We supply rescue equipment to fire brigades and build it to order in small lots. Our customers want a radio-controlled tracked robot that climbs stairs and looks into burning or gassed buildings before people go in.

1. Volume is about 60 a year.
2. It must climb and descend stairs of 175 mm rise and 260 mm going, straddle debris 90 mm high, and do at least 1 m/s on the level.
3. It must pass a 900 mm doorway and fit a lift car 1,400 mm deep. Parked height is at most 1,500 mm, mass at most 400 kg.
4. It must run for 2 hours on a charge and charge from the 48 V equipment that brigades own.
5. The operator needs a daylight picture and a heat picture, with light of the robot's own, all round and from 80° down to 80° up. The daylight picture must stay clear in spray.
6. It must measure oxygen, carbon monoxide, hydrogen sulphide, ammonia, chlorine and flammable gas, sampled at least 1.5 m above the floor, with a reading within 90 seconds.
7. The gas sampling point must also carry 5 kg of customers' extra instruments, and stand a sideways push of 200 N in use.
8. It will meet flammable gas. Its power electrics must not ignite it. We want certification for explosive atmospheres; tell us plainly if the design falls short.
9. Protection is IP65. It works from -10 to 40 °C.
10. If the radio fails or someone presses stop, it must halt and hold, also on a stair. A dead robot must be towable.
11. This is a premium product. Reliability comes before price, but 60 a year must carry any tooling.

The designer's answer:

## What the stair asks

The stair slopes at 34°, with nosings 313 mm apart. I planned on 300 kg, but the pieces add up to about 344 kg, so loads use that. Climbing takes 344 × 9.81 × sin 34° / 2 = 944 N a side. A kerb at full speed may put 8 to 16 kN on the leading wheel, an estimate to be tested.

## Main choices

| Question | Chosen | Rejected, and why |
|---|---|---|
| Getting onto a 175 mm riser | Fixed track: idler axis 282 mm high, ramp wheel below it | A low front wheel of 97 mm radius over the lugs meets the nosing above its axis. Flippers lifting half the weight at 300 mm need about 250 N m each, more than a track drive's rating |
| Drive motors | Lengthwise, on bevel reducers | In line across the hull, two motors with brake and encoder take 2 × 228 = 456 mm; the tub is 444 mm wide inside, before any gearbox |
| Flammable gas | Tub filled with nitrogen | A flameproof tub for 10 bar needs a floor about 20 mm thick; its flat part alone weighs 70 kg against 21 kg |
| Sampling height | Lifting mast, 500 mm stroke | A fixed mast breaks the 1,500 mm parked height |

## Track and suspension

Five road wheels a side give a flat run of 604 mm, just under two nosing pitches. The ramp wheel is 135 mm ahead and 50 mm higher, and a large low sprocket continues the run behind. From ramp wheel to sprocket is 951 mm, just over three pitches. The robot still rocks about 10° onto each nosing going down; I estimate that its centre of mass would have to rise 36 mm to go over.

Each road wheel has a trailing arm with 15 mm of rise and a coil-over damper. A 34 mm bump stop sets that limit, for a harder ride: 50 mm of rise would let the frames' noses down to about 62 mm, too low for the debris. The spring's load at the wheel runs from about 270 N at droop to 600 N at full bump; the mean static load is 337 N. The idler slides on a 760 N spring, which takes up slack as the wheels rise. Its screw runs back for fitting the track.

The ramp wheel is unsprung. Its 42CrMo4 axle is weakest at the 30 mm shank, 58 mm from the wheel's middle: 16 kN × 58 / 2,640 mm³ = 350 MPa. A 20 mm doubler passes that moment to the frame bolts.

## Axes: need against supply

| Axis | Need | Supply |
|---|---|---|
| Track | 944 N on the stair | 170 N m / 0.153 m = 1,110 N rated; 300 N m peak |
| Pan | 15.6 kg at 168 mm, or 0.44 kg m², to 24°/s in 0.1 s: 1.8 N m, plus seal drag | 20 N m: 1.2 N m stepper, 60:1 worm |
| Tilt | Two lamps of about 1.5 kg, their middles 131 mm from the axis: 3.9 N m, plus the pods' own imbalance | 10 N m: 0.55 N m stepper, 60:1 worm |
| Lift | Ram, head and payload, 9.0 kg: 88 N, plus seal drag | 300 N, which takes about 0.5 of the motor's 0.8 N m |

Each track has a 1.5 kW motor on a 40:1 reducer. The sprocket shaft runs in its own two 6207 bearings, so track pull stays off the reducer. At peak, pull and pretension make 1,963 + 2 × 600 = 3.2 kN, 48.5 mm outside the outer bearing. With the torque that is about 70 MPa in the 35 mm shaft, before notch effects.

Both turret worms have a 4° lead and lock themselves. A disc-spring clutch slips at 35 N m, so a knock on a pod spares the teeth. The encoder sits after the clutch and still reads the true angle.

## Keeping gas from the sparks

The tub holds nitrogen at 250 mbar at 20 °C. One filling gives 78 mbar at -20 °C and 422 mbar at 60 °C, between the pressure switch at 30 and the relief valve at 450. Below 30 mbar the battery switches off. Motors outside the tub are brushless or steppers, and the sensor head is fed through an intrinsically safe barrier.

At 450 mbar the 6 mm floor sees 0.5 × 0.045 × (444/6)² = 123 MPa. The lid is pushed up with 18.5 kN, or 460 N on each of 40 M8 screws. Threads inside the lid's seal are blind or closed by sealed fittings.

## Mast and gas head

A self-locking Tr16 × 4 screw lifts a 40 mm tube inside a 54 mm one. Customers' instruments go on a 6 mm plate with twelve M5 holes. Their screws may go in by 7 mm at most, as the roof lies 1.5 mm under the plate. The head's 2 mm roof is too thin to bear them, so four posts carry the plate from the 10 mm base, through the roof. At the top, 200 N on that plate acts 632 mm above the guide bush: 126 N m, or 58 MPa in the inner tube. A duct sliding in a box section stops the head turning and carries its cable. A pump sends gas over six cells; flushing takes about 4 s and the cells up to 60 s.

## Pieces for 60 a year

No press tools or castings. Flat parts are laser-cut, round ones turned, and critical seats cut after welding.

| Pieces | Material | Process and what it asks |
|---|---|---|
| Tub | S235, 6, 8 and 19 mm | Laser, bend, weld; flange and drive seats machined afterwards |
| Lid, hatch | 6061-T6, 12 and 8 mm | Laser, drill; the hatch's cord groove is cut in the lid's top |
| Covers, deck | DC01, 2 mm | Laser, fold, weld; flat facets only |
| Side frames, doublers | S355, 8 and 20 mm | Laser; bored after welding |
| Swing arms | S355 | Milled; both seats in one set-up |
| Wheels; tyres | 6061-T6; natural rubber | Turned; pressed in a two-part mould |
| Sprockets | C45, 12 mm | Laser, induction-hardened |
| Drive shafts, ramp axles | 42CrMo4 | Turned from heat-treated bar |
| Turret shell, pods | Stainless 304 | Tube and turned parts, welded, then bored |
| Mast tubes | 6061-T6 | Sawn drawn tube, hard-anodised |
| Mast guides | Acetal | Turned |
| Guide cap, duct shoe | PA12 | Nylon powder printing |
| Head shell | 5052, 2 mm | Laser, fold, weld |
| Instrument plate; its posts | 6061-T6, 6 mm; bar | Laser, countersunk and tapped; turned |

Tracks, gear motors, dampers, worm pairs, battery, drivers, cameras and gas cells are bought.

## Cables

Nine sealed feed-throughs cross the lid, with plugs on both sides. Turret leads pass a slip ring and the hollow pan spindle, so pan has no end stop. The pods' leads go on through the tilt shaft. The head's cable is coiled under its duct and pays out as the mast rises.

## Assembly and service

The welded tub gets its drives, running gear and tracks, then tray and battery. Turret and mast are built on a bridge on the lid. The lid goes down with all of it, is plugged in through the hatch, and the tub is filled. The covers slide on last, lengthwise, so they come off with the turret in place. Boards and fuses are reached through the hatch. Battery, drives and the other power modules need the whole lid lifted by its four eyes; I accept that for one long, unbroken seal.

## Check against the brief

| Need | Verdict |
|---|---|
| 60 a year | Met in process; the only forming tool is the tyre mould, for 28 × 60 = 1,680 tyres a year. Its cost per tyre is to be worked out |
| Stairs | To be tested. With the payload on, rated pull leaves about 16% over the slope force, before track losses. The front run stands at 73°, so the lugs must hook the first nosing |
| Debris 90 mm | Met at rest, with about 108 mm under the frames' noses, which stand at 112 mm with the wheels at droop. Full bump leaves 112 − 15 = 97 mm on the level. With the robot nose down, the 15 mm become about 19 at the frames' noses, which leaves 112 − 19 = 93 mm. Both are less what the stops give: to be tested |
| 1 m/s | Met: 75 rpm × 0.96 m = 1.2 m/s |
| Doorway, lift car, parked height | Met: 800 wide, 1,266 long, 1,345 mm high over the whip |
| 400 kg | Met by estimate, 344 kg; to be weighed |
| 2 h; 48 V charging | 2.88 kWh allows 1.4 kW on average; to be tested. Charging isn't shown: 13 cells need 13 × 4.2 = 54.6 V, and the robot has no charger of its own. What voltage and current does the brigades' equipment give? Unless it charges to 54.6 V, a charger must be added. Brigades' leads need this robot's plug, so an adapter, not in the model yet, must come with each robot |
| Pictures | Tilt ±90° and endless pan; a wiper clears the daylight window. A lamp under each pod follows the cameras; its reach is to be tested. Missed in part: straight back each camera looks past the mast, but aimed further to one side it meets mast or guide, and 80° down shows mostly the robot itself. Curing that takes a new layout: may the operator turn or move the robot instead? |
| Gas | Met on height, port at 1,671 mm; about 64 s to a reading, to be tested |
| 5 kg, 200 N | Met in the mast tubes, at 58 MPa against a yield of about 240, and in mounting points, by the plate over the head; bridge, guide, glued joints, head shell and the plate's posts to be tested |
| Flammable gas | To be tested in the tub, where battery, drivers and track motors lie in nitrogen. Missed outside it: the turret's and mast's motors and the other electrics there may ignite the gas. Certification missed: this is neither a flameproof casing nor certified. All electrics outside the tub, slip ring, sockets and the towing lead with its switch and supply included, must be certified explosion-protected types, and the tub certified with them; bulk and cost are to be worked out. None of the changes this table still asks for is in the model below yet, and all of them hold up its release |
| IP65 | Tub, turret, pods and head to be tested. The pump feeds the cells by hose, so the head needs no open filters: it breathes and drains through two breather drains rated IP65, and its base is set on mast and duct in sealant, as are the screws and standoffs that pass through it. Missed at the mast, which has an open drain, and under the covers, whose seal has drains. A breather drain rated IP65 must replace the mast's open hole. It is to be checked for room under the deck and for airflow, as the 40 mm tube draws in 0.63 L over its 500 mm stroke; under the covers each device must itself be IP65 |
| -10 to 40 °C | Nitrogen pressure suits; heat inside the closed tub, and the battery's run time at -10 °C, to be tested |
| Halt and hold | Met at the drives: loss of radio or the stop button opens relays that set the brakes. These hold 10 × 40 = 400 N m a side, and the reducers 300, against about 145. The reducers' load in a stop at full speed is to be worked out. The lugs' grip on a stair is to be tested |
| Towing | Met in strength, with ears on the hull: the stair's pull on one is 1,888 N / 240 mm² = 8 MPa, against a yield of 235. But someone must plug in 24 V to lift the brakes. On a stair nothing then holds the robot, so the lead that comes with it must have a switch that sets them when let go; that lead isn't drawn yet |
| Price, reliability | Not costed. Reliability isn't shown either: the lives of tracks, bearings and keyed drive shafts are to be worked out |

One more weak spot: a 16 kN kerb blow puts 8 kN on each 6205 in the ramp wheel, just over its static rating of 7.8 kN. Before release the wheel needs stronger ones, such as 6305 with about 11 kN, and a hub to suit. Until then those bearings are wear parts.

design.py (build123d, millimetres) builds the pieces and their assembly, and ends with product, the parts list, where each made piece names the folder of its shop programs. Its other words: bodies: what moves as one, the first standing still; joins: how the copies of a body hold; joints: a tree, each at 0 in the pose drawn; stops: copies that meet at the end of a range; loops: pins that close a linkage; couples: gears, screws, belts and cables; springs: their two ends; cables: drawn only; order: each copy with the way it comes from, and how far; show: about six seconds of the product at work; yearly: how many are made in a year; spec: the ratings, loads, sizes and flows of such a product; drives: what moves each axis; tools: tool points with their payload. Part 1 of 5:

FILE: design.py
"""Tracked fire reconnaissance robot: sealed hull, sprung rubber tracks, pan-tilt camera turret, lifting gas-sensor mast."""

import math
from contextlib import contextmanager
from itertools import product as grid

from build123d import *


# ---------------------------------------------------------------- sizes: tracks and suspension
TRACK_X, TRACK_W = 325, 150  # middle of each track; rubber track 150 x 60 x 47
TRACK_PITCH, TRACK_LINKS = 60, 47
CARCASS, LUG_H = 14, 18
LUG = [(14, -8), (14, 6), (45, 8), (75, 20), (75, -14), (65, -14), (63, 0), (42, -6), (40, -24), (29, -24), (27, -8)]
HORN_X, HORN_T, HORN_H = 12, 8, 20  # guide horns inside the track
WINDOW_W, WINDOW_L = 15, 38  # where a sprocket tooth enters
WHEEL_D, RIM_D, WHEEL_W, RIM_W, WHEEL_HUB = 130, 114, 70, 17, 60
TYRE_FLAT = 0.5  # a tyre is drawn as made; the load flattens it so far
WHEEL_Z = CARCASS + LUG_H + WHEEL_D / 2
WHEEL_YS = [-330 + 151 * k for k in range(5)]
WHEEL_SEAT = 30  # from the wheel's middle to the outer face of each bearing
# The ramp wheel ahead and the sprocket behind carry the ground run on, low enough to reach the next nosing of a 175 x 260 stair from the plumb line.
# Nose first, the robot rocks 10.5 degrees onto it: its centre of mass sinks 6, and would have to rise 36 to go over. The lugs lead the bow by 50
IDLER, RAMP_WHEEL = (-505, 282), (-465, 147)
RAMP_SHANK, RAMP_COLLAR, DOUBLER_T = 30, 42, 20  # its axle yields at 30 kN; a kerb at full speed gives 8 to 16
DOUBLER = [(-493, 119), (-438, 119), (-438, 184), (-382, 184), (-382, 235), (-493, 235)]
ROLLER_D, ROLLERS = 90, [(200, 388), (-60, 388)]
SPROCKET, SPROCKET_TEETH, SPROCKET_T = (486, 200), 16, 12
SPROCKET_ROOT = SPROCKET_TEETH * TRACK_PITCH / math.tau - CARCASS / 2
FRAME_X, FRAME_T = 247, 8  # outer face of the side frame; all of it lies inside the track's loop, also at full bump
FRAME = [(-538, 238), (-500, 200), (-500, 112), (-432, 112), (-416, 128), (220, 128), (320, 245), (320, 295), (250, 295), (222, 410), (178, 410),
         (150, 295), (-10, 295), (-38, 410), (-82, 410), (-110, 295), (-170, 295), (-195, 314), (-360, 314), (-385, 326), (-538, 326)]
FRAME_BOLTS = [(-450, 217), (-402, 205), (-248, 222), (-80, 272), (60, 205), (222, 272)]  # the first two hold the doubler
FRAME_WINDOWS = [(-325, 195), (-160, 205), (-35, 205), (77, 260), (160, 205)]
ARM_L, ARM_DROOP, ARM_SWING = 95, 35, 10.4  # 15 of wheel travel, which keeps the frames' noses over debris of 90
PIVOT_D, BUSH_D, BUSH_L, BUSH_FLANGE, BUSH_T = 30, 34, 16, 42, 2  # two flanged bushes ISO 3547 in each hub: 11 MPa with 1180 N on the wheel
ARM_X, ARM_T, ARM_W, ARM_EYE = FRAME_X + BUSH_T, 14, 32, 62
ARM_HUB_D, ARM_HUB, ARM_FLOAT, PIVOT_CORD = 50, 32, 0.25, 2.5  # an O-ring round each bush's flange keeps mud out and centres the arm in its float
PIVOT_SPIGOT, PIVOT_SPIGOT_L, PIVOT_HEAD, NUT_H = 18, 4, 4, 8  # the pin is located in the frame and drawn up by a thin nut M16
PIN_D, PLAY, GRIP = 20, 0.05, 0.02  # axles; running play, taken off the shaft; press of a seat
PIVOT_CHROME = 0.015  # hard chrome on the arm pin's journal, which is turned under size by it
END_PLAY = 0.3  # beside a circlip or a head
EDGE_BREAK = 0.3  # cut edges of side frames, lid, covers, deck, hoods and head are chamfered, brushed or tumbled by this
DAMPER_L, DAMPER_LEAN, DAMPER_EYE_W = 160, 18, 10
DAMPER_X = ARM_X + ARM_T + DAMPER_EYE_W / 2
SPRING_OD, SPRING_WIRE, SPRING_COILS = 36, 6, 11  # 44 N/mm, 122 free, 360 N as fitted: 270 to 600 N at the wheel, where the bump stop takes over
SPRING_TOP, SPRING_L = 17, 114  # from the upper eye; fitted length
SLIDE_T, SLIDE_H, SLIDE_ENDS = 14, 50, (-25, 115)  # along the track, from the idler
LAND_T, LAND_W = 12, 7  # the slide's edges, which run under the gibs; they and its back are milled after welding
GIB_L, GIB_W, GIB_H, GIB_LIP, GIB_PLAY, GIB_PITCH = 140, 16, 22, 6, 0.25, 50  # greased
GIB_Y, GIB_Z = IDLER[0] + 40, (SLIDE_H + GIB_W) / 2 + GIB_PLAY  # their middle; each from the idler's height
# The idler's spring gives 760 N, or 600 N in the track. It can follow the suspension by 20, which is 27 of track, and yields by 4 to a solid stop.
RECOIL_OD, RECOIL_WIRE, RECOIL_COILS, RECOIL_FREE, RECOIL_L = 36, 5, 12, 134, 90
TAKE_UP, RECOIL, DRAW_BACK = 20, 4, 40  # the screw lets the idler back by 45 of track, for fitting it
TENSION_X, LUG_T, PLUNGER_PIN, PLUNGER_HEAD, PLUNGER_CUP = 308, 15, 12, 14, 5  # the screw stands clear for a socket
RECOIL_SEAT = IDLER[0] + SLIDE_ENDS[1] - 2

# ---------------------------------------------------------------- sizes: hull and covers
HULL_X, HULL_T, FLOOR_T = 230, 8, 6
HULL_FRONT, HULL_REAR, HULL_FLOOR, HULL_TOP = -480, 572, 125, 320
HULL_BEND = 12  # inside radius
BOW = [(-425, HULL_FLOOR), (-530, 221), (-510, HULL_TOP - 1)]  # chin, crease and brow
BOW_DRAIN_D, BOW_DRAIN_Z = 12, 189  # a notch in each side plate, left unwelded, drains the room between bow cover and tub
TOW_EYE, TOW_EYE_D, TOW_EYE_R = (HULL_REAR + 30, 275), 22, 26  # an ear on each side plate, for a 2 t shackle
# The tub is sealed and filled with nitrogen to 250 mbar at 20 C, so no gas from outside reaches battery, relays or brakes
FLANGE_T, FLANGE_W = 19, 31  # faced after welding, and deep enough for blind threads
LID_T, LID_EDGE, LID_ROWS = 12, 14, (6, 15)
LID_TOP = HULL_TOP + LID_T
CORD_EDGE, CORD_D, CORD_GROOVE = 25, 4, (5.2, 3)  # sealing cord, which lies in the flange
LID_DOWELS = [(HULL_X - LID_EDGE, -356), (LID_EDGE - HULL_X, 448)]  # they lead the lid down onto the cord
LID_EYES = [(x, y) for x in (-212.5, 212.5) for y in (-429, 229)]  # outside the cord
# Boards, fuses and the plugs under the lid are reached through a hatch, which the rear cover hides
HATCH, HATCH_Y, HATCH_T, HATCH_ROWS = (170, 288), 382, 8, (3, 6)
HATCH_CORD, HATCH_SCREWS, HATCH_RIM = 7, 16, 22  # each from the opening's edge
HATCH_VALVES = {"Fill valve": (-40, 270), "Relief valve": (40, 270)}
# Every lead crosses the lid in a feed-through with a plug on each side. They stand in a row on each side of the hatch
ROW_X, ROW_Y, ROW_PITCH, LANE_X = 150, 315, 45, 114
ROWS = {-1: ("charger", "pan", "turret", "nose", "data"), 1: ("mast", "head", "video", "tail", "pressure switch")}
FEEDS = {name: Vector(s * ROW_X, ROW_Y + k * ROW_PITCH) for s, row in ROWS.items() for k, name in enumerate(row)}
PRESSURE_SWITCH_AT = FEEDS.pop("pressure switch")
FEED_D, FEED_FLANGE, FEED_NOSE, PLUG_OUT = 25, 6, (20, 12), (30, 0, 12)  # thread; flange; each socket; a plug's outlet from its socket's end
SKIN, SKIN_BEND, SEAM = 2, 2, 0.1  # covers: sheet, inside radius, gap of a welded seam
COVER_X, COVER_HEM, COVER_TOP = 234, 322, 444
NOSE_Y, RIDGE_Y = -512, -385
NOSE_STEPS = [(168, 372), (116, 410), (0, 428)]  # inner x and height of corner, lamp shoulder and middle
CHEEK_X = 215  # where a shoulder's cheek meets the ridge
TAIL_Y, TAIL_TOP, TAIL_RIDGE = 576, 420, 520
COVER_SCREW_Z, NOSE_SCREW_X, COVER_SCREW_YS = HULL_TOP + LID_T / 2, 51, (-290, -140, 12, 300)
DECK_Y, DECK_TOP, DECK_GAP = -85, 528, 2  # the covers part at DECK_Y and slide out from under the deck
DECK_FOOT, DECK_CROWN = (76, 186, 297), (69, 163, 280)  # half of: front face, width, length
DECK_OPENING, DECK_POSTS = (75, 170, 281), [(x, y) for x in (-105, 105) for y in (-165, 25)]
DECK_POSTS.append((-30, -357))
FOAM, FOAM_GAP, RIB_W = 6, 4.2, 9  # sponge seals: as sold, squeezed by 30%; ribs at the covers' seam
# Panel devices: piece, x, z, thread
NOSE_DEVICES = [("Drive camera", 0, 386, 56), ("Head lamp", -138, 376, 33), ("Head lamp", 138, 376, 33),
                ("Range sensor", -77, 387, 22), ("Microphone", 77, 387, 22)]
TAIL_DEVICES = [("Drive camera", 0, 374, 56), ("Charging socket", -120, 374, 33), ("Alarm", 120, 374, 22),
                ("Release socket", 180, 374, 22)]
TOP_DEVICES = [("Stop button", -60, 470, 22), ("Key switch", 60, 470, 22)]  # x, y
WHIP_X, WHIP_Y = 200, 260
WHIP_LEFT, WHIP_RIGHT = (895, 440, 155), (765, 510)  # length, and heights of the loading coil and of the clamp screw
SERVICE_LOOP = 80  # each lead of a cover runs so far past its plug and back: the cover slides 160 and bares its plugs

# ---------------------------------------------------------------- sizes: track drives
DRIVE_RATIO, DRIVE_X, REDUCER_S, REDUCER_NECK = 40, 152, 130, 95
REDUCER_BOLTS, MOTOR_BOLTS = 104, 92  # squares; motor flange 110, spigot 95, shaft 19
MOTOR_S, MOTOR_L, BRAKE_L, ENCODER_L = 110, 160, 43, 25
KEY_W, KEY_DEEP, KEY_PROUD = 10, 5, 3.3  # keyways in shaft and hub
SHAFT_D, SHAFT_ENDS, SHAFT_KEYS = 35, (110, 336), [(150, 50), (311.5, 45)]  # keys DIN 6885 10 x 8: middle, length
DRIVE_BEARINGS = (226, 268)  # inner faces of the two 6207
CARTRIDGE_PILOT, CARTRIDGE_FLANGE, CARTRIDGE_PCD, CARTRIDGE_END = 80, 15, 106, 297
PAD_D, PAD_T, PAD_LEAD_IN = 124, 11, 1  # the cartridge's screws end in this ring; it is faced and the tub bored after welding
HUB_PILOT, HUB_PCD, HUB_END = 56, 76, 338
HUB_NOSE, SLEEVE_D = 50, 55  # the seal runs on a hardened stainless sleeve, pressed on the hub's nose with sealant
HUB_RING, HUB_RING_SEAT = 44, (49.2, 1.6)
INNER_PAD, INNER_PAD_T = 126, 5  # the reducer sits on this, clear of the tub's seams; it is faced with the bore, after welding
REDUCER_HALF = HULL_X - HULL_T - INNER_PAD_T - DRIVE_X

# ---------------------------------------------------------------- sizes: inside the hull
RAIL_YS, RAIL_L, RAIL_W, RAIL_H = (-353, -133, -15, 362), 400, 25, 12
RAIL_TOP = HULL_FLOOR + FLOOR_T + RAIL_H
BATTERY, BATTERY_Y, POLE_Z, STRAP_SCREW_X = (330, 370, 150), -243, 125, 184
ENABLE_AT, STRAP_W, STRAP_PAD = (75, 80), 30, 3  # x and z of the battery's switch input; rubber under each strap
BUFFER_X, BUFFER_H, TRAY_T, TRAY_END = 70, 15, 4, 545
TRAY_TOP = RAIL_TOP + BUFFER_H + TRAY_T
FAN_S, FAN_HOLES, FAN_Z = 80, 71.5, 58  # 80 mm fan
# Modules: size, and the holes in their 3 mm feet
MODULES = {"Servo driver": ((100, 150, 48), [(x, y) for x in (-35, 35) for y in (-69, 69)]),
           "Contactor": ((56, 84, 66), [(0, -35), (0, 35)]),
           "Main fuse": ((110, 30, 30), [(-49, 0), (49, 0)]),
           "Fuse block": ((140, 30, 30), [(-64, 0), (64, 0)]),
           "Charge diode": ((100, 40, 30), [(-44, 0), (44, 0)]),
           "Barrier": ((28, 84, 40), [(0, -36), (0, 36)]),
           "Minus bar": ((110, 26, 22), [(-49, 0), (49, 0)]),
           "Precharge unit": ((100, 40, 30), [(-44, 0), (44, 0)]),
           "Brake chopper": ((150, 50, 40), [(-69, 0), (69, 0)]),
           "Converter": ((70, 100, 32), [(0, -44), (0, 44)]),
           "Radio": ((70, 110, 28), [(0, -49), (0, 49)]),
           "Junction box": ((110, 50, 30), [(-49, 0), (49, 0)])}
ON_TRAY = [("Servo driver", -138, 40), ("Servo driver", 138, 40), ("Contactor", 0, 0), ("Barrier", 47, 0), ("Minus bar", 0, 59),
           ("Precharge unit", -135, 138), ("Charge diode", 135, 138), ("Converter 24 V", -42, 125), ("Converter 12 V", 42, 125),
           ("Brake chopper", 0, 203), ("Main fuse", 0, 247), ("Fuse block", 0, 280)]
ON_LID = [("Data radio", -165, 200), ("Video radio", 165, 200), ("Junction box", 0, -390), ("Junction box", 0, 185)]
PCB_T, STANDOFF_H = 1.6, 10
CONTROL_BOARD, CONTROL_BOARD_AT = (150, 130), (0, 451)
MOTION_BOARD, MOTION_BOARD_AT = (140, 80), (0, 340)  # in the fan's draught
GAS_BOARD, GAS_BOARD_AT = (120, 80), (-5, 0)
CONTROL_PLUGS = {"nose": (-45, -57), "motion power": (-14, -58), "motion": (8, -57), "tail": (45, -57), "data": (-45, 57), "fan": (0, 57), "video": (45, 57),
                 "24 V": (-67, -38), "left driver": (-67, -12), "left brake": (-67, 14), "precharge": (-67, 36),
                 "12 V": (67, -38), "right driver": (67, -12), "right brake": (67, 14), "coil": (67, 36)}
MOTION_PLUGS = {"power": (-48, 32), "supply": (45, 33), "pan": (-63, 4), "turret": (-30, -33), "mast": (36, -33), "head": (64, 4)}
GAS_PLUG, PUMP_PLUG = (40, 27), (40, 35)
GAS_CELLS = [(x, y) for y in (-24, 0) for x in (-28, 0, 28)]  # 4-series cells
CELL_PCD, CELL_PIN, CELL_ANGLES, CELL_H = 13.5, 1.5, (0, 90, 180), 16.5  # three pins that go in one way only
SOCKET_D, SOCKET_RIM = 2.3, 0.4  # a sprung receptacle for each pin
# A pump draws 0.5 L/min from the front port and drives it through a channel over the six cells, and out at the rear port. The whole way holds
# 14 mL, so it is flushed in 4 s, and the cells' own 15 to 60 s set the response
FLOW_Z, FLOW_T, CHANNEL, CELL_PAD = 20, 10, (4, 3.5), 5  # the channel's plate, over the board, presses the cells home through a foam pad
CHANNEL_WAY = [GAS_CELLS[k] for k in (0, 2, 5, 3)]
PUMP, PUMP_AT, PUMP_SCREWS, PUMP_PORTS = (46, 22, 20), (14, -12), [(-27, 0), (27, 0)], [(14, -5.5), (14, 5.5)]
BARB_HEX, BARB_TAIL, HOSE, HOSE_BEND, HOSE_TOP = 4, (4.5, 9), (6, 4), 15, 96
PORT_BLOCK, PORT_BARB_Y, PORT_SCREWS = (20, 22, 32), 12, [(-5.5, 13), (5.5, 13)]  # each port screws through the wall into one
BRIDGE_X, BRIDGE_FOOT, BRIDGE_T, BRIDGE_TOP, BRIDGE_YS = 142, 194, 8, 500, (-364, -270, 126)
BRIDGE_SCREWS = [(x, y) for x in (-178, 178) for y in (-252, -162, -72, 18, 108)]
BRIDGE_WINDOW, BRIDGE_WINDOW_Y = (170, 130), -70  # saves weight

# ---------------------------------------------------------------- sizes: turret and pods
PAN_Y, TILT_Z = -258, 729
FOOT_D, FOOT_TOP, FOOT_PCD = 184, 563, 155
FLOOR_Z, SHELL_Z, FLOOR_TOP, SHELL_TOP = 564, 578, 598, 841
SHELL_D, SHELL_BORE, SHELL_THREAD, SHELL_SCREW_Z = 152, 144, 147, 8
# The tubes of turret and pods have a bore under size; their mouths, seats, thread and holes and the pod's boss are all cut after welding. Each mouth
# is wider than its O-ring as far as the screw holes or the thread reach, and a ramp of 30 degrees leads into the seat
SEAT_STOCK, MOUTH, RAMP = 1, 1.5, 1.3
CAP_SPIGOT, FINE, RELIEF = 12, 1.5, 3  # threads of turret cap and lamp bezels: length, pitch, relief
PAN_BEARINGS, SPINDLE_PCD, SPINDLE_END = (502, 534), 44, 429
SLIP_RING, SLIP_ARM = (32, 48), 26  # under the spindle; a pin in the lid keeps it from turning
PAN_SEAL = (140, 170, 12)
HOLLOW_D, HOLLOW_BORE, STUB_D = 25, 14, 24  # tilt shaft and the pan spindle's tail; seals pass freely over the stubs
# Bought pairs of a hardened, ground worm and a throated bronze wheel: 210 MPa on the flanks at 20 N m, 275 at the clutch's 35
MODULE, WHEEL_TEETH, WORM_D, WORM_L, BACKLASH = 1.25, 60, 17.6, 30, 0.16
LEAD_ANGLE = math.degrees(math.asin(MODULE / WORM_D))  # 4 degrees: it locks itself
WORM_LEAD = math.pi * MODULE / math.cos(math.radians(LEAD_ANGLE))
WORM_WHEEL_R = WHEEL_TEETH * WORM_LEAD / math.tau
WORM_CENTRES = WORM_WHEEL_R + WORM_D / 2
WORM_FACE, WORM_WEB, WORM_RECESS = 14, 4, 65  # wheel: its face, and the web that its recess leaves
WORM_HUB, WORM_SET = 22, 14.5  # the clutch hub's end and its set screw, from the wheel's middle
# A disc spring pinches the wheel's web between the hub's flange and a keyed ring with 6 kN. The nut is set so that it slips at 35 N m: a knock turns
# the pods, and the encoder on the hub still reads their angle
CLUTCH_D, CLUTCH_BARREL, CLUTCH_FLATS, CLUTCH_THREAD, CLUTCH_RING_T = 64, 40, 34, 30, 2.5
DISC_SPRING, CLUTCH_NUT = (63, 31, 2.5, 3.2), (45, 7)  # DIN 2093 B, 4.25 high when free; DIN 981 KM6
CLUTCH_RING_TOP = WORM_WEB - WORM_FACE / 2 + CLUTCH_RING_T
CLUTCH_RUN_OUT = CLUTCH_RING_TOP + 1.5 * FINE
CLUTCH_SEAT, ENCODER_BORE, ENCODER_H = 10, 28, 10  # the thread ends, and the encoder ring's spigot begins
STOP_ANGLES, STOP_PIN, STOP_DEEP = (234, 306), (6, 40), 9  # in the tilt clutch's hub; they meet the cradle at 93 degrees
STOP_SEAT = STOP_PIN[0] - GRIP  # cut by an undersize dowel reamer: the press alone holds the pins
WORM_SEAT, COUPLING_AT, CAP_SCREWS, WORM_CAP_T = 26, 38, 31, 3  # along the worm
COUPLING_D, COUPLING_L, COUPLING_SCREWS = 19, 25, (5, 20)
READER_Y, READER_SCREWS, READER_H = -15.5, 14, 12
# Steppers: side, length, screw square, pilot, shaft, its length, motor face from the worm's middle, back plate from the worm
NEMA23 = dict(side=56.4, long=56, holes=47.14, pilot=38.1, shaft=8, out=21, face=72, back=29)
NEMA17 = dict(side=42.3, long=48, holes=31, pilot=22, shaft=5, out=24, face=75, back=22)
CRADLE_BACK, CRADLE_WALL, CRADLE_FEET = 10, 6, (-13, 7)
PAN_DOWELS, TILT_DOWELS = [(-20, 62), (20, 62)], (-24, -3)  # they set each worm's centre distance
DIAMOND_LAND, DIAMOND_ANGLE = 1, 60  # of the tilt cradle's two pins the round one sets that distance, and a diamond pin only keeps it from turning
PAN_WORM_Z = BRIDGE_TOP - BRIDGE_T - CRADLE_BACK - NEMA23["back"]
BOSS_D, BOSS_X, BOSS_END = 45, 60, 95
TILT_SEAT, TILT_END, POD_SET_X, SHAFT_PORT_X = 76, 126, 118, -38
POD_SEAL_X, RING_GROOVE = 101, (3.2, 2.7)  # groove of a 2 mm O-ring: under the bore's diameter, width
POD_X, POD_D, POD_BORE, POD_FRONT, POD_REAR = 168, 128, 120, 105, -95
POD_BOSS_D, POD_NECK, POD_HUB = 38, 30, 42
BEZEL_T, BEZEL_FLOOR, BEZEL_SCREW_Z, WINDOW_D, WINDOW_T = 6, -11, -7, 60, 8
TRAY_SCREWS, CAMERA_SCREWS, CAMERA_SEAT = [(-10, -43), (10, -43)], (-30, -70), -28
POD_GLAND_Y, BEZEL_SEAL_Z = -35, -15.5
HOOD_R, HOOD_T, HOOD_ARC, HOOD_ENDS, HOOD_POSTS = 75, 1, 176, (-102, 112, 140), (-60, 80)
HOOD_NOTCH = (30, 132)  # clears the pod's boss: half length, arc that is left
WIPER_Y, WIPER_L, WIPER_PARK, WIPER_SWEEP = 46, 78, 217, 106
BLADE_L, BLADE_H, WIPER_MOTOR_L = 64, 4, 50
WIPER_T, WIPER_ROOT, WIPER_SET = 0.5, 7, 6  # the arm is a leaf spring, bent 6 degrees past its place: 1.4 N on the blade
LAMP_DROP, LAMP_D, LAMP_L, LAMP_EYE, LAMP_THREAD, LAMP_PCD = 114, 94, 80, 60, 86, 85
GASKET, GASKET_GAP = (76, 68, 2), 1.6  # squeezed by 20%
LAMP_WEB, LAMP_NECK, LAMP_RIM, BRACKET_T = 57, 58, 70, 8  # from the lamp's back
LED_SQUARE, LAMP_BOARD_D, LAMP_BOARD_SCREWS = 24, 66, [(-27, 0), (27, 0)]

# ---------------------------------------------------------------- sizes: mast and head
MAST_Y, MAST_D, MAST_BORE, RAM_D, RAM_BORE, COLLAR_D = 85, 54, 46, 40, 36, 76
LIFT_STROKE, LIFT_LEAD, MAST_PCD = 500, 4, 64  # lead screw Tr16 x 4
MAST_FOOT, MAST_ENDS, RAM_ENDS, COLLAR_ENDS = 80, (520, 1112), (536, 1131), (1094, 1130)
MAST_VENT_D, MAST_VENT_Z = 4, 513  # the mast breathes and drains through its foot, under the deck
MAST_BUSH_H, MAST_WIPER = 10, (RAM_D, 52, 5)
NUT_D = RAM_BORE - 0.4  # slides into the raw tube
RAM_RING_H = MAST_ENDS[1] - RAM_ENDS[0] - LIFT_STROKE
LIFT_MOTOR_Z, LIFT_SCREW_ENDS, NUT_SCREW_Z = 457, (480, 1085), 12
RAM_RING_D, RAM_SCREW_SUNK = MAST_BORE - 0.5, 0.8
GUIDE_X, GUIDE, GUIDE_WALL, GUIDE_ENDS, GUIDE_CAP_H = 84, (60, 40), 3, (508, 1128), 42
GUIDE_SCREWS, GUIDE_CAP_SCREWS = (48, 58), [(-18, 1110), (18, 1110)]
DUCT_D, DUCT_BORE, DUCT_END, SHOE_H, COIL_WAY = 28, 20, 520, 30, 34
# Each reed lies along the magnet's path and closes about 13 before the magnet's middle reaches it, 3 before the stroke ends.
MAGNET_Z, LIMIT_PAST, LIMIT_X, LIMIT_SCREWS = 566, 10, 12, 20
LIMIT_ZS, LIMIT_PORT = (MAGNET_Z - LIMIT_PAST, MAGNET_Z + LIFT_STROKE + LIMIT_PAST), (GUIDE_X + LIMIT_X, MAST_Y + 52)
CLIP_REACH, CLIP_T = 8, 3  # cable clips: from the screw to the cable, height
GUIDE_CLIPS, LID_CLIP = [(LIMIT_X + CLIP_REACH, z) for z in (680, 850, 1020)], (GUIDE_X + CLIP_REACH, MAST_Y - 30)
HEAD_Z, HEAD_H, HEAD_EAVE, HEAD_ROOF = 1141, 105, 86, 82
HEAD_PLAN = (55, 113, 80)  # half of: front face, width, length
HEAD_BASE_T, HEAD_PCD, HEAD_SCREWS = 10, 56, (108, 132)  # the shell's four screws go in from below
HEAD_DRAINS, DRAIN_D = [(0, -59), (0, 59)], 20  # the head breathes and drains through these alone
HEAD_POST, OVER_SEAL = (17, 16), 6.5
FACE_T, PORT_AT = 3, (34, 30)
# Customers' instruments go on a plate over the roof. Its posts stand on the base, and a sealing washer closes the roof round each post's neck
PLATE_POSTS, PLATE_POST_D, PLATE_NECK, PLATE_Z, PLATE_T = (132, 98), 14, 10, HEAD_H + 1.5, 6
PLATE_HOLES = [(x, y) for x in (-54, -18, 18, 54) for y in (-36, 0, 36)]

X, Y, Z = Vector(1, 0, 0), Vector(0, 1, 0), Vector(0, 0, 1)
BASE = (Align.CENTER, Align.CENTER, Align.MIN)
SIDES = (-1, 1)
PITCH = {3: 0.5, 4: 0.7, 5: 0.8, 6: 1, 8: 1.25, 10: 1.5, 12: 1.75, 16: 2}  # ISO coarse threads
CLEAR = {3: 3.4, 4: 4.5, 5: 5.5, 6: 6.6, 8: 9, 10: 11, 12: 13}  # ISO 273 clearance holes
BEARINGS = {"708": (8, 22, 7), "6201": (12, 32, 10), "6204": (20, 47, 14), "6205": (25, 52, 15), "6805": (25, 37, 7), "6207": (35, 72, 17), "6010": (50, 80, 16)}
CIRCLIPS = {12: (11.5, 1, 3.3), 20: (19, 1.2, 4), 25: (23.9, 1.2, 4.4), 50: (47, 2, 6.9)}  # DIN 471: groove, thickness, lug
CLIP_GROOVE = 1.3  # for the circlips of 20 and 25
EYE_BOLT_D, EYE_BOLT_PITCH, EYE_BOLT_L, EYE_BOLT_COLLAR, EYE_BOLT_E = 8, 1.25, 13, 20, 6  # DIN 580: thread and collar
EYE_BOLT_OUTER, EYE_BOLT_INNER, EYE_BOLT_H = 36, 20, 36  # its ring


# ---------------------------------------------------------------- features that many pieces use
def at(point, z=Z, x=None):
    """A place whose own Z looks along z."""
    z = Vector(z)
    return Plane(Vector(point), x_dir=x or (X if abs(z.normalized().X) < 0.5 else Z if abs(z.Z) < 1e-6 else Y), z_dir=z).location


def polar(radius, angle, z=0):
    return Vector(radius * math.cos(math.radians(angle)), radius * math.sin(math.radians(angle)), z)


def ring_of(pcd, count, start=0, z=0):
    return [polar(pcd / 2, start + 360 * k / count, z) for k in range(count)]


def square_of(width, length=None, z=0):
    return [Vector(a * width / 2, b * (length or width) / 2, z) for a, b in grid(SIDES, SIDES)]


def radial(diameter, angles, z):
    return [at(polar(diameter / 2, a, z), polar(1, a), Z) for a in angles]


def round_trip(points):
    return list(zip(points, points[1:] + points[:1]))


def outline(points):
    """A polygon in the open sketch, whichever way round its corners are listed."""
    area = sum(a[0] * b[1] - a[1] * b[0] for a, b in round_trip(points))
    Polygon(*(points if area > 0 else points[::-1]), align=None)


def steps(start, outside, inside=(), edge=0.5):
    """Half section of a turned piece. outside and inside: (diameter, up to z) from start on. Its corners are chamfered by edge."""
    def side(run):
        levels = [start] + [z for _, z in run]
        return [Vector(d / 2, z) for (d, _), low, high in zip(run, levels, levels[1:]) for z in (low, high)]

    corners, points = side(outside) + side(inside or [(0, outside[-1][1])])[::-1], []
    for k, here in enumerate(corners):
        back, on = corners[k - 1] - here, corners[(k + 1) % len(corners)] - here
        if edge and here.X > 0 and on.cross(back).Z > 0 and min(back.length, on.length) > 2.1 * edge:
            points += [here + back.normalized() * edge, here + on.normalized() * edge]
        else:
            points.append(here)
    with BuildSketch(Plane.XZ) as half:
        outline([(p.X, p.Y) for p in points])
    return half.sketch


def groove(root, z, width):
    """A groove for a circlip or an O-ring, from z upward."""
    revolve(steps(z, [(root + 10, z + width)], [(root, z + width)], edge=0), mode=Mode.SUBTRACT)


def drilled(d, depth):
    """A plain hole down from each open location."""
    with Locations((0, 0, 0.6 - depth / 2 - 0.3)):
        Cylinder(d / 2, depth + 0.6, mode=Mode.SUBTRACT)


def ring_groove(bore, z):
    """For a 2 mm O-ring at z that seals in that bore, squeezed by 20%."""
    under, width = RING_GROOVE
    groove(bore - under, z - width / 2, width)


def taper(low, high, z, length, mode=Mode.SUBTRACT):
    """A cone from z upward, between those diameters."""
    with Locations((0, 0, z)):
        Cone(low / 2, high / 2, length, align=BASE, mode=mode)


def blind(d, depth):
    """A drilled hole that ends in the drill's point."""
    drilled(d, depth)
    with Locations((0, 0, -depth)):
        Cone(0, d / 2, d / 2 * math.tan(math.radians(31)), align=(Align.CENTER, Align.CENTER, Align.MAX), mode=Mode.SUBTRACT)


def tapped(d, depth, spare=3):
    """A blind tapped hole: the thread, and spare pitches of core hole under it."""
    drilled(d, depth)
    blind(d - PITCH[d], depth + spare * PITCH[d])


def countersunk(d, depth, sunk=0):
    """Clearance hole and seat for an ISO 10642 head, which lies by sunk under the surface."""
    drilled(CLEAR[d], depth)
    with Locations((0, 0, 0.5)):
        Cone(0, 1.12 * d + 0.6 + sunk, 1.12 * d + 0.6 + sunk, align=(Align.CENTER, Align.CENTER, Align.MAX), mode=Mode.SUBTRACT)


def hexagon(across, z, height, mode=Mode.ADD):
    with BuildSketch(Plane.XY.offset(z)) as flats:
        RegularPolygon(across / 2, 6, major_radius=False)
    extrude(flats.sketch, height, mode=mode)


def octagon(front, wide, long, z=0):
    """Corners of a plan with 45 degree chamfers, from the front face's left end on."""
    cut = long - wide + front
    half = [(-front, -long, z), (front, -long, z), (wide, -cut, z), (wide, cut, z)]
    return half + [(-x, -y, z) for x, y, z in half]


def folded(shell, inside, names, bends=(), t=SKIN, r=SKIN_BEND):
    """Sheet metal on the named facets of a shell. The facets are its outer faces, inside is a point within it.
    Listed pairs are joined by a bend; every other edge between two facets is left as a corner seam for welding."""
    facets, normals, lips = {}, {}, {}
    for name, points in shell.items():
        points = [Vector(p) for p in points]
        normal = sum((a.cross(b) for a, b in round_trip(points)), Vector()).normalized()
        out = normal.dot(points[0] - Vector(inside)) > 0
        facets[name], normals[name] = points if out else points[::-1], normal if out else -normal

    def shares(a, b, c, d):
        way = (b - a).normalized()
        low, high = sorted((p - a).dot(way) for p in (c, d))
        return max((p - a).cross(way).length for p in (c, d)) < 1e-6 and min(high, (b - a).length) - max(low, 0) > 1

    def turn(name, other, way):
        return math.atan2(normals[name].cross(normals[other]).dot(way), normals[name].dot(normals[other]))

    with BuildPart() as sheet:
        for name in names:
            lines = []
            for a, b in round_trip(facets[name]):
                way, back, beside = (b - a).normalized(), 0, None
                for other in facets:
                    if other != name and any(shares(a, b, *e) for e in round_trip(facets[other])):
                        half, beside = math.tan(turn(name, other, way) / 2), other
                        bent = (name, other) in bends or (other, name) in bends
                        back = max(back, (r + t * (half > 0)) * abs(half) if bent else max(t * half, 0) + SEAM / 2)
                lines.append((a + normals[name].cross(way) * back, way, beside))
            corners = [p + u * ((q - p).cross(v).dot(normals[name]) / u.cross(v).dot(normals[name]))
                       for (p, u, _), (q, v, _) in zip(lines[-1:] + lines, lines)]
            lips.update({(name, line[2]): ends for line, ends in zip(lines, round_trip(corners))})
            extrude(Face(Wire.make_polygon(corners)), t, dir=-normals[name])
        for name, other in bends:
            (a, b), n = lips[name, other], normals[name]
            way = (b - a).normalized()
            low, high = sorted((p - a).dot(way) for p in lips[other, name])
            a, b, angle = a + way * max(low, 0), a + way * min(high, (b - a).length), math.degrees(turn(name, other, way))
            hinge = Axis(a - n * (r + t), way) if angle > 0 else Axis(a + n * r, -way)
            revolve(Face(Wire.make_polygon([a, b, b - n * t, a - n * t])), hinge, abs(angle))
    return sheet.part


def left_of(points, t):
    """The corners of the line that runs at t to the left of those points."""
    points = [Vector(p) for p in points]
    lefts = [Z.cross((b - a).normalized()) for a, b in zip(points, points[1:])]
    return [p + (a + b) * (t / (1 + a.dot(b))) for p, a, b in zip(points, lefts[:1] + lefts, lefts + lefts[-1:])]


def bent_strip(points, low, high, t, r):
    """Sheet bent along X from low to high; points: (y, z) of its outer face, with the metal to their left."""
    with BuildPart() as strip:
        with BuildSketch(Plane.YZ.offset(low)):
            points, inner = [Vector(p) for p in points], left_of(points, t)
            ways = [b - a for a, b in zip(points, points[1:])]
            outline([(p.X, p.Y) for p in points + inner[::-1]])
            for outer, within, a, b in zip(points[1:], inner[1:], ways, ways[1:]):
                tight, wide = (within, outer) if a.cross(b).Z > 0 else (outer, within)
                fillet(vertices().sort_by_distance(tight)[0], r)
                fillet(vertices().sort_by_distance(wide)[0], r + t)
        extrude(amount=high - low)
    return strip.part


# ---------------------------------------------------------------- hull
def round_edge(x, front, rear, across, along):
    return [(-x + 2 * x * i / across, front + (rear - front) * k / (along - 1))
            for k in range(along) for i in range(across + 1) if i in (0, across) or k in (0, along - 1)]


def lid_screws():
    """Lid screws at about 70 pitch, outside the sealing cord."""
    return round_edge(HULL_X - LID_EDGE, HULL_FRONT + LID_EDGE, HULL_REAR - LID_EDGE, *LID_ROWS)


def hatch_screws():
    x, y = [size / 2 + HATCH_SCREWS for size in HATCH]
    return round_edge(x, HATCH_Y - y, HATCH_Y + y, *HATCH_ROWS)


def module_holes(table):
    return [(x + a, y + b) for name, x, y in table for a, b in MODULES[module_kind(name)][1]]


def module_kind(name):
    return next(kind for kind in MODULES if kind.lower() in name.lower())


def board_holes(size, centre=(0, 0)):
    return [Vector(centre) + p for p in square_of(size[0] - 10, size[1] - 10)]


def behind_bow(z, facet=1):
    """The point at that height just behind the bow cover's upper (0) or lower (1) facet."""
    high, low = left_of(BOW[::-1], SKIN + SEAM)[facet:facet + 2]
    return low.X + (high.X - low.X) * (z - low.Y) / (high.Y - low.Y), z


def make_hull_floor():
    """Its front is folded up behind the bow's lower facet, and backs it."""
    wall, chin, (crease, _) = HULL_TOP - FLANGE_T, behind_bow(HULL_FLOOR), behind_bow(BOW[1][1])
    knee = HULL_FLOOR + (BOW[1][1] - HULL_FLOOR) * (HULL_FRONT - chin[0]) / (crease - chin[0])
    run = [(HULL_FRONT, wall), (HULL_FRONT, knee), chin, (HULL_REAR, HULL_FLOOR), (HULL_REAR, wall)]
    with BuildPart() as floor:
        add(bent_strip(run, HULL_T - HULL_X, HULL_X - HULL_T, FLOOR_T, HULL_BEND))
    return floor.part


def make_hull_side():
    wall, ear = HULL_TOP - FLANGE_T, TOW_EYE[0] + TOW_EYE_R
    chin, crease, brow = behind_bow(HULL_FLOOR), tuple(left_of(BOW[::-1], SKIN + SEAM)[1])[:2], behind_bow(BOW[2][1], 0)
    tail = [(HULL_REAR, HULL_FLOOR), (HULL_REAR, wall - 80), (ear, wall - 40), (ear, wall)]
    with BuildPart() as side:
        with BuildSketch() as plate:
            outline([chin, *tail, (HULL_FRONT - 0.5, wall), (HULL_FRONT - 0.5, brow[1]), brow, crease])
            fillet(plate.vertices().sort_by_distance(crease)[0], 3)
            fillet([plate.vertices().sort_by_distance(p)[0] for p in (chin, *tail)], HULL_BEND + FLOOR_T)
            with Locations(*FRAME_BOLTS):
                Circle(15.2, mode=Mode.SUBTRACT)
            with Locations(TOW_EYE):
                Circle(TOW_EYE_D / 2, mode=Mode.SUBTRACT)
            with Locations(behind_bow(BOW_DRAIN_Z)):
                Circle(BOW_DRAIN_D / 2, mode=Mode.SUBTRACT)
        extrude(amount=HULL_T)
        with Locations((*SPROCKET, HULL_T)):
            drilled(CARTRIDGE_PILOT, HULL_T)
            with Locations(*square_of(REDUCER_BOLTS)):
                drilled(CLEAR[10], HULL_T)
        with Locations(SPROCKET):
            for z, low, high in ((HULL_T - PAD_LEAD_IN, 0, 2 * PAD_LEAD_IN), (0, 2 * PAD_LEAD_IN, 0)):  # either face may lie outside
                taper(CARTRIDGE_PILOT + low, CARTRIDGE_PILOT + high, z, PAD_LEAD_IN)
    return side.part


def make_drive_pad():
    with BuildPart() as pad:
        revolve(steps(0, [(PAD_D, PAD_T)], [(CARTRIDGE_PILOT + 2 * PAD_LEAD_IN + 1, PAD_T)], edge=0))
        with Locations(*ring_of(CARTRIDGE_PCD, 6, 0, PAD_T)):
            drilled(8, PAD_T)
    return pad.part


def make_reducer_pad():
    with BuildPart() as pad:
        with BuildSketch():
            RectangleRounded(INNER_PAD, INNER_PAD, 10)
            Circle(CARTRIDGE_PILOT / 2 + PAD_LEAD_IN + 0.5, mode=Mode.SUBTRACT)
            with Locations(*square_of(REDUCER_BOLTS)):
                Circle(CLEAR[10] / 2, mode=Mode.SUBTRACT)
        extrude(amount=INNER_PAD_T)
    return pad.part


def hull_plan(inset, radius):
    with BuildSketch() as plan:
        with Locations((0, (HULL_FRONT + HULL_REAR) / 2)):
            RectangleRounded(2 * (HULL_X - inset), HULL_REAR - HULL_FRONT - 2 * inset, radius)
    return plan.sketch


def make_hull_flange():
    wide, deep = CORD_GROOVE
    with BuildPart() as flange:
        with BuildSketch():
            add(hull_plan(0, 2))
            add(hull_plan(FLANGE_W, 8), mode=Mode.SUBTRACT)
        extrude(amount=FLANGE_T)
        with BuildSketch(Plane.XY.offset(FLANGE_T)):
            add(hull_plan(CORD_EDGE - wide / 2, 14 + wide / 2))
            add(hull_plan(CORD_EDGE + wide / 2, 14 - wide / 2), mode=Mode.SUBTRACT)
        extrude(amount=-deep, mode=Mode.SUBTRACT)
        with Locations((0, 0, FLANGE_T)):
            with Locations(*lid_screws()):
                tapped(8, 10.5)
            with Locations(*LID_DOWELS):
                blind(10, 13)
    return flange.part


def make_frame_boss():
    """Blind, so that the frame's bolts don't open the sealed tub."""
    stand = FRAME_X - FRAME_T - HULL_X
    with BuildPart() as boss:
        revolve(steps(-23, [(30, 0), (38, stand)]))
        with Locations((0, 0, stand)):
            tapped(12, 20)
    return boss.part


def make_floor_rail():
    with BuildPart() as rail:
        Box(RAIL_L, RAIL_W, RAIL_H, align=BASE)
        with Locations(*[(s * x, 0, RAIL_H) for s in SIDES for x in (BUFFER_X, STRAP_SCREW_X)]):
            drilled(6, RAIL_H)
    return rail.part


def make_bow_cover():
    with BuildPart() as bow:
        add(bent_strip(BOW[::-1], -HULL_X, HULL_X, SKIN, SKIN_BEND))
    return bow.part


def cover_screws(inset=0):
    """Where the cover's screws meet its outer face, or the lid's edge, each looking outward."""
    z = COVER_SCREW_Z
    return [at((NOSE_SCREW_X, NOSE_Y + inset, z), -Y), *[at((s * NOSE_SCREW_X, TAIL_Y - inset, z), Y) for s in SIDES],
            *[at((s * (COVER_X - inset), y, z), X * s) for s in SIDES for y in COVER_SCREW_YS]]


def hatch_plan(more, radius=None):
    with BuildSketch() as plan:
        with Locations((0, HATCH_Y)):
            RectangleRounded(HATCH[0] + 2 * more, HATCH[1] + 2 * more, radius or 8 + more)
    return plan.sketch


def make_lid():
    """Every thread inside the cord is blind, or closed by a sealed fitting"""
    inset, (wide, deep) = SKIN + 0.2, CORD_GROOVE
    with BuildPart() as lid:
        with BuildSketch(Plane.XY.offset(HULL_TOP)):
            with Locations((0, (NOSE_Y + TAIL_Y) / 2)):
                RectangleRounded(2 * (COVER_X - inset), TAIL_Y - NOSE_Y - 2 * inset, 6)
            add(hatch_plan(0), mode=Mode.SUBTRACT)
        extrude(amount=LID_T)
        with BuildSketch(Plane.XY.offset(LID_TOP)):
            add(hatch_plan(HATCH_CORD + wide / 2))
            add(hatch_plan(HATCH_CORD - wide / 2), mode=Mode.SUBTRACT)
        extrude(amount=-deep, mode=Mode.SUBTRACT)
        holes = [(CLEAR[8], lid_screws()), (10.2, LID_DOWELS), (8, LID_EYES), (FEED_D, FEEDS.values()), (12, [PRESSURE_SWITCH_AT])]
        threads = [(3, 7, [LID_CLIP]), (4, 6.5, module_holes(ON_LID)), (5, 7.3, BRIDGE_SCREWS + hatch_screws())]
        with Locations((0, 0, LID_TOP)):
            with Locations((0, PAN_Y - SLIP_ARM)):
                blind(5, 8.5)
            for d, points in holes:
                with Locations(*points):
                    drilled(d, LID_T)
            for d, depth, points in threads:
                with Locations(*points):
                    tapped(d, depth, spare=2)
        with Locations(*cover_screws(inset)):
            tapped(6, 12)
    return lid.part


def make_hatch():
    with BuildPart() as hatch:
        with BuildSketch():
            add(hatch_plan(HATCH_RIM, 8))
        extrude(amount=HATCH_T)
        for d, points in ((CLEAR[5], hatch_screws()), (12, HATCH_VALVES.values())):
            with Locations(*[(x, y, HATCH_T) for x, y in points]):
                drilled(d, HATCH_T)
    return hatch.part


def make_cord(plan):
    with BuildPart() as cord:
        path = plan.face().outer_wire()
        with BuildSketch(Plane(path @ 0, z_dir=path % 0)):
            Circle(CORD_D / 2)
        sweep(path=path)
    return cord.part


# ---------------------------------------------------------------- cover and deck
def cover_shell():
    (x0, z0), (x1, z1), (_, z2) = NOSE_STEPS
    w, y, ridge, top, hem = COVER_X, NOSE_Y, RIDGE_Y, COVER_TOP, COVER_HEM
    half = [(w, y, hem), (w, y, z0), (x0, y, z0), (x0, y, z1), (x1, y, z1), (x1, y, z2)]
    shell = {"face": half + [(-a, b, c) for a, b, c in half[::-1]],
             "middle": [(-x1, y, z2), (x1, y, z2), (x1, ridge, top), (-x1, ridge, top)],
             "top": [(-w, ridge, top), (w, ridge, top), (w, TAIL_RIDGE, top), (-w, TAIL_RIDGE, top)],
             "slope": [(-w, TAIL_RIDGE, top), (w, TAIL_RIDGE, top), (w, TAIL_Y, TAIL_TOP), (-w, TAIL_Y, TAIL_TOP)],
             "tail": [(-w, TAIL_Y, TAIL_TOP), (w, TAIL_Y, TAIL_TOP), (w, TAIL_Y, hem), (-w, TAIL_Y, hem)]}
    handed = {"corner": [(x0, y, z0), (w, y, z0), (w, ridge, top), (CHEEK_X, ridge, top)],
              "shoulder": [(x1, y, z1), (x0, y, z1), (CHEEK_X, ridge, top), (x1, ridge, top)],
              "outer cheek": [(x0, y, z0), (x0, y, z1), (CHEEK_X, ridge, top)],
              "inner cheek": [(x1, y, z1), (x1, y, z2), (x1, ridge, top)],
              "side": [(w, y, hem), (w, y, z0), (w, ridge, top), (w, TAIL_RIDGE, top), (w, TAIL_Y, TAIL_TOP), (w, TAIL_Y, hem)]}
    shell.update({(name, s): [(s * a, b, c) for a, b, c in points] for name, points in handed.items() for s in SIDES})
    return shell, (0, 0, hem)


def screw_lobes(places):
    """A lobe under each screw, which sits on the hem."""
    with Locations(*places):
        with Locations((0, 0, -SKIN)):
            Cylinder(6.5, SKIN, align=BASE)
        drilled(CLEAR[6], SKIN)


def deck_opening(more=0):
    with BuildSketch() as plan:
        outline([(x, y + DECK_Y) for x, y, _ in octagon(*DECK_OPENING)])
        if more:
            offset(amount=more)
    return plan.sketch


def cover_half(end):
    """The front (-1) or rear (1) half. Each slides off lengthwise, with turret and mast in place."""
    sides = [("side", s) for s in SIDES]
    with BuildPart() as cover:
        add(folded(*cover_shell(), ["top", *sides], [("top", side) for side in sides]))
        with BuildSketch(Plane.XY.offset(COVER_TOP)):
            add(deck_opening())
            with Locations(*[(s * WHIP_X, WHIP_Y) for s in SIDES]):
                Circle(8.15)
            with Locations(*[(x, y) for _, x, y, _ in TOP_DEVICES]):
                Circle(11.15)  # 22 mm panel switches
        extrude(amount=-SKIN, mode=Mode.SUBTRACT)
        screw_lobes(cover_screws()[3:])
        split(bisect_by=Plane((0, DECK_Y + end * FOAM_GAP / 2, 0), z_dir=Y * end))  # the seam
    return cover.part


def make_front_cover():
    return cover_half(-1)


def make_rear_cover():
    return cover_half(1)


def seam_strip(inset, radius, t):
    """Follows the cover's top and side at its seam, inset from the outer face. Y is the height."""
    x, z, low = COVER_X - inset, COVER_TOP - inset, LID_TOP + FOAM
    inner_x, inner_z = COVER_X - SKIN - RIB_W, COVER_TOP - SKIN - RIB_W
    with BuildPart() as strip:
        with BuildSketch() as plan:
            outline([(DECK_OPENING[1], z), (x, z), (x, low), (inner_x, low), (inner_x, inner_z), (DECK_OPENING[1], inner_z)])
            fillet([plan.vertices().sort_by_distance(corner)[0] for corner in ((x, z), (inner_x, inner_z))], radius)
        extrude(amount=t)
    return strip.part


def make_seam_rib():
    return seam_strip(SKIN + SEAM, SKIN_BEND, SKIN)


def make_nose_panel():
    flaps = ["middle", *[(name, s) for name in ("corner", "shoulder") for s in SIDES]]
    with BuildPart() as nose:
        add(folded(*cover_shell(), ["face", *flaps], [("face", flap) for flap in flaps]))
        for _, x, z, thread in NOSE_DEVICES:
            with Locations(at((x, NOSE_Y, z), -Y)):
                drilled(thread + 0.3, SKIN)
        screw_lobes(cover_screws()[:1])
    return nose.part


def make_tail_panel():
    with BuildPart() as tail:
        add(folded(*cover_shell(), ["tail", "slope"], [("tail", "slope")]))
        for _, x, z, thread in TAIL_DEVICES:
            with Locations(at((x, TAIL_Y, z), Y)):
                drilled(thread + 0.3, SKIN)
        screw_lobes(cover_screws()[1:3])
    return tail.part

def cheek_place(name, s):
    """The left cheek is the right one turned over."""
    a, b, c = (Vector(p) for p in cover_shell()[0][name, s])
    normal = (c - a).cross(b - a).normalized()
    return Plane(a + normal * SKIN * (s < 0), x_dir=Z, z_dir=normal).location


def cheek(name):
    with BuildPart() as plate:
        add(folded(*cover_shell(), [(name, 1)]).moved(cheek_place(name, 1).inverse()))
        fillet(plate.edges().filter_by(Axis.Z).sort_by_distance((0, 0, 0))[-1], 0.5)
    return plate.part


def make_outer_cheek():
    return cheek("outer cheek")


def make_inner_cheek():
    return cheek("inner cheek")


def deck_shell():
    foot, crown = octagon(*DECK_FOOT, COVER_TOP + DECK_GAP), octagon(*DECK_CROWN, DECK_TOP)
    shell = {k: [foot[k], foot[(k + 1) % 8], crown[(k + 1) % 8], crown[k]] for k in range(8)}
    return {**shell, "top": crown}, (0, 0, COVER_TOP)


def make_deck_wall():
    """Half of the deck's wall; the other half is the same, turned round."""
    with BuildPart() as wall:
        add(folded(*deck_shell(), [7, 0, 1, 2], [(7, 0), (0, 1), (1, 2)]))
    return wall.part


def make_deck_top():
    with BuildPart() as top:
        add(folded(*deck_shell(), ["top"]))
        with BuildSketch(Plane((0, -DECK_Y, DECK_TOP))):
            for x, y, d in ((0, PAN_Y, FOOT_D + 2), (0, MAST_Y, COLLAR_D + 2), (*LIMIT_PORT, 12.3)):
                with Locations((x, y)):
                    Circle(d / 2)
            with Locations((GUIDE_X, MAST_Y)):
                RectangleRounded(GUIDE[0] + 2, GUIDE[1] + 2, 1)
            with Locations(*DECK_POSTS):
                Circle(CLEAR[6] / 2)
        extrude(amount=-SKIN, mode=Mode.SUBTRACT)
    return top.part


def make_deck_sole():
    """Welded inside the wall's foot; it carries the seal that lies on the covers"""
    rise = (FOAM_GAP + SKIN - DECK_GAP) / (DECK_TOP - COVER_TOP - DECK_GAP)
    with BuildPart() as sole:
        with BuildSketch() as plan:
            outline([(x, y + DECK_Y) for x, y, _ in octagon(*[a + (b - a) * rise for a, b in zip(DECK_FOOT, DECK_CROWN)])])
            offset(amount=-SKIN - 2 * SEAM)
            fillet(plan.vertices(), 3)
            add(deck_opening(), mode=Mode.SUBTRACT)
        extrude(amount=SKIN)
    return sole.part


def make_deck_post():
    """The deck's screws go down through these into the bridge."""
    high = DECK_TOP - SKIN - BRIDGE_TOP
    with BuildPart() as post:
        revolve(steps(0, [(10, high)], [(7, high)], edge=0))
    return post.part


def make_bridge():
    """Stands on the lid and carries deck, turret, mast and guide. Its thickness is for a push of 250 N on the raised head"""
    (nose, front, rear), low = BRIDGE_YS, LID_TOP + BRIDGE_T
    shell = {"top": [(-60, nose, BRIDGE_TOP), (60, nose, BRIDGE_TOP),
                     *[(s * BRIDGE_X, y, BRIDGE_TOP) for s, y in ((1, front), (1, rear), (-1, rear), (-1, front))]]}
    for s in SIDES:
        x = s * BRIDGE_X
        shell["leg", s] = [(x, front, BRIDGE_TOP), (x, rear, BRIDGE_TOP), (x, rear, low), (x, front, low)]
        shell["foot", s] = [(x, front, low), (x, rear, low), (s * BRIDGE_FOOT, rear, low), (s * BRIDGE_FOOT, front, low)]
    bends = [pair for s in SIDES for pair in (("top", ("leg", s)), (("leg", s), ("foot", s)))]
    with BuildPart() as bridge:
        add(folded(shell, (0, 0, HULL_TOP), list(shell), bends, BRIDGE_T, 15))
        with BuildSketch(Plane.YZ):
            with Locations(((front + rear) / 2, (BRIDGE_TOP - BRIDGE_T + low) / 2)):
                with GridLocations(125, 0, 3, 1):
                    RectangleRounded(100, 76, 20)
        extrude(amount=BRIDGE_FOOT, both=True, mode=Mode.SUBTRACT)
        patterns = [((0, PAN_Y), 70, CLEAR[8], ring_of(FOOT_PCD, 6)), ((0, MAST_Y), 27, CLEAR[5], ring_of(MAST_PCD, 4, 45)),
                    ((GUIDE_X, MAST_Y), COIL_WAY + 2, CLEAR[5], square_of(*GUIDE_SCREWS))]
        for centre, bore, d, points in patterns:
            with Locations((*centre, BRIDGE_TOP)):
                drilled(bore, BRIDGE_T)
                with Locations(*points):
                    drilled(d, BRIDGE_T)
        with BuildSketch(Plane((0, BRIDGE_WINDOW_Y, BRIDGE_TOP))):
            RectangleRounded(*BRIDGE_WINDOW, 30)
        extrude(amount=-BRIDGE_T, mode=Mode.SUBTRACT)
        dowels = [(x, PAN_Y + y) for x, y in PAN_DOWELS]
        for d, points, z in ((6, DECK_POSTS, BRIDGE_TOP), (CLEAR[6], dowels, BRIDGE_TOP), (CLEAR[5], BRIDGE_SCREWS, low)):
            with Locations(*[(x, y, z) for x, y in points]):
                drilled(d, BRIDGE_T)
    return bridge.part


# ---------------------------------------------------------------- battery strap, tray and boards
def make_battery_strap():
    x, top, foot = BATTERY[0] / 2 + 0.5, BATTERY[2] + 0.8 * STRAP_PAD, STRAP_SCREW_X + 9
    with BuildPart() as strap:
        add(bent_strip([(-foot, 0), (-x, 0), (-x, top), (x, top), (x, 0), (foot, 0)], -STRAP_W / 2, STRAP_W / 2, SKIN, SKIN_BEND))
        with Locations(*[(0, s * STRAP_SCREW_X, SKIN) for s in SIDES]):
            drilled(CLEAR[6], SKIN)
    return strap.part


def make_tray():
    with BuildPart() as tray:
        add(bent_strip([(-45, -TRAY_T), (TRAY_END + TRAY_T, -TRAY_T), (TRAY_END + TRAY_T, FAN_Z + 46)], -80, 80, TRAY_T, 6))
        with BuildSketch():
            with Locations((0, 58)):
                RectangleRounded(380, 206, 8)
        extrude(amount=-TRAY_T)
        holes = [(4, module_holes(ON_TRAY)), (3, board_holes(CONTROL_BOARD, CONTROL_BOARD_AT) + board_holes(MOTION_BOARD, MOTION_BOARD_AT)),
                 (CLEAR[6], [(s * BUFFER_X, y) for s in SIDES for y in RAIL_YS[2:]])]
        for d, points in holes:
            with Locations(*points):
                drilled(d, TRAY_T)
        with Locations(at((0, TRAY_END, FAN_Z), -Y)):
            drilled(FAN_S - 6, TRAY_T)
            with Locations(*square_of(FAN_HOLES)):
                drilled(4, TRAY_T)
    return tray.part


def circuit_board(size, sockets=()):
    with BuildPart() as board:
        with BuildSketch():
            Rectangle(*size)
            with Locations(*board_holes(size)):
                Circle(1.6, mode=Mode.SUBTRACT)
            for socket in sockets:
                with Locations(socket):
                    Circle(SOCKET_D / 2, mode=Mode.SUBTRACT)
        extrude(amount=PCB_T)
    return board.part


def make_control_board():
    return circuit_board(CONTROL_BOARD)


def make_motion_board():
    return circuit_board(MOTION_BOARD)
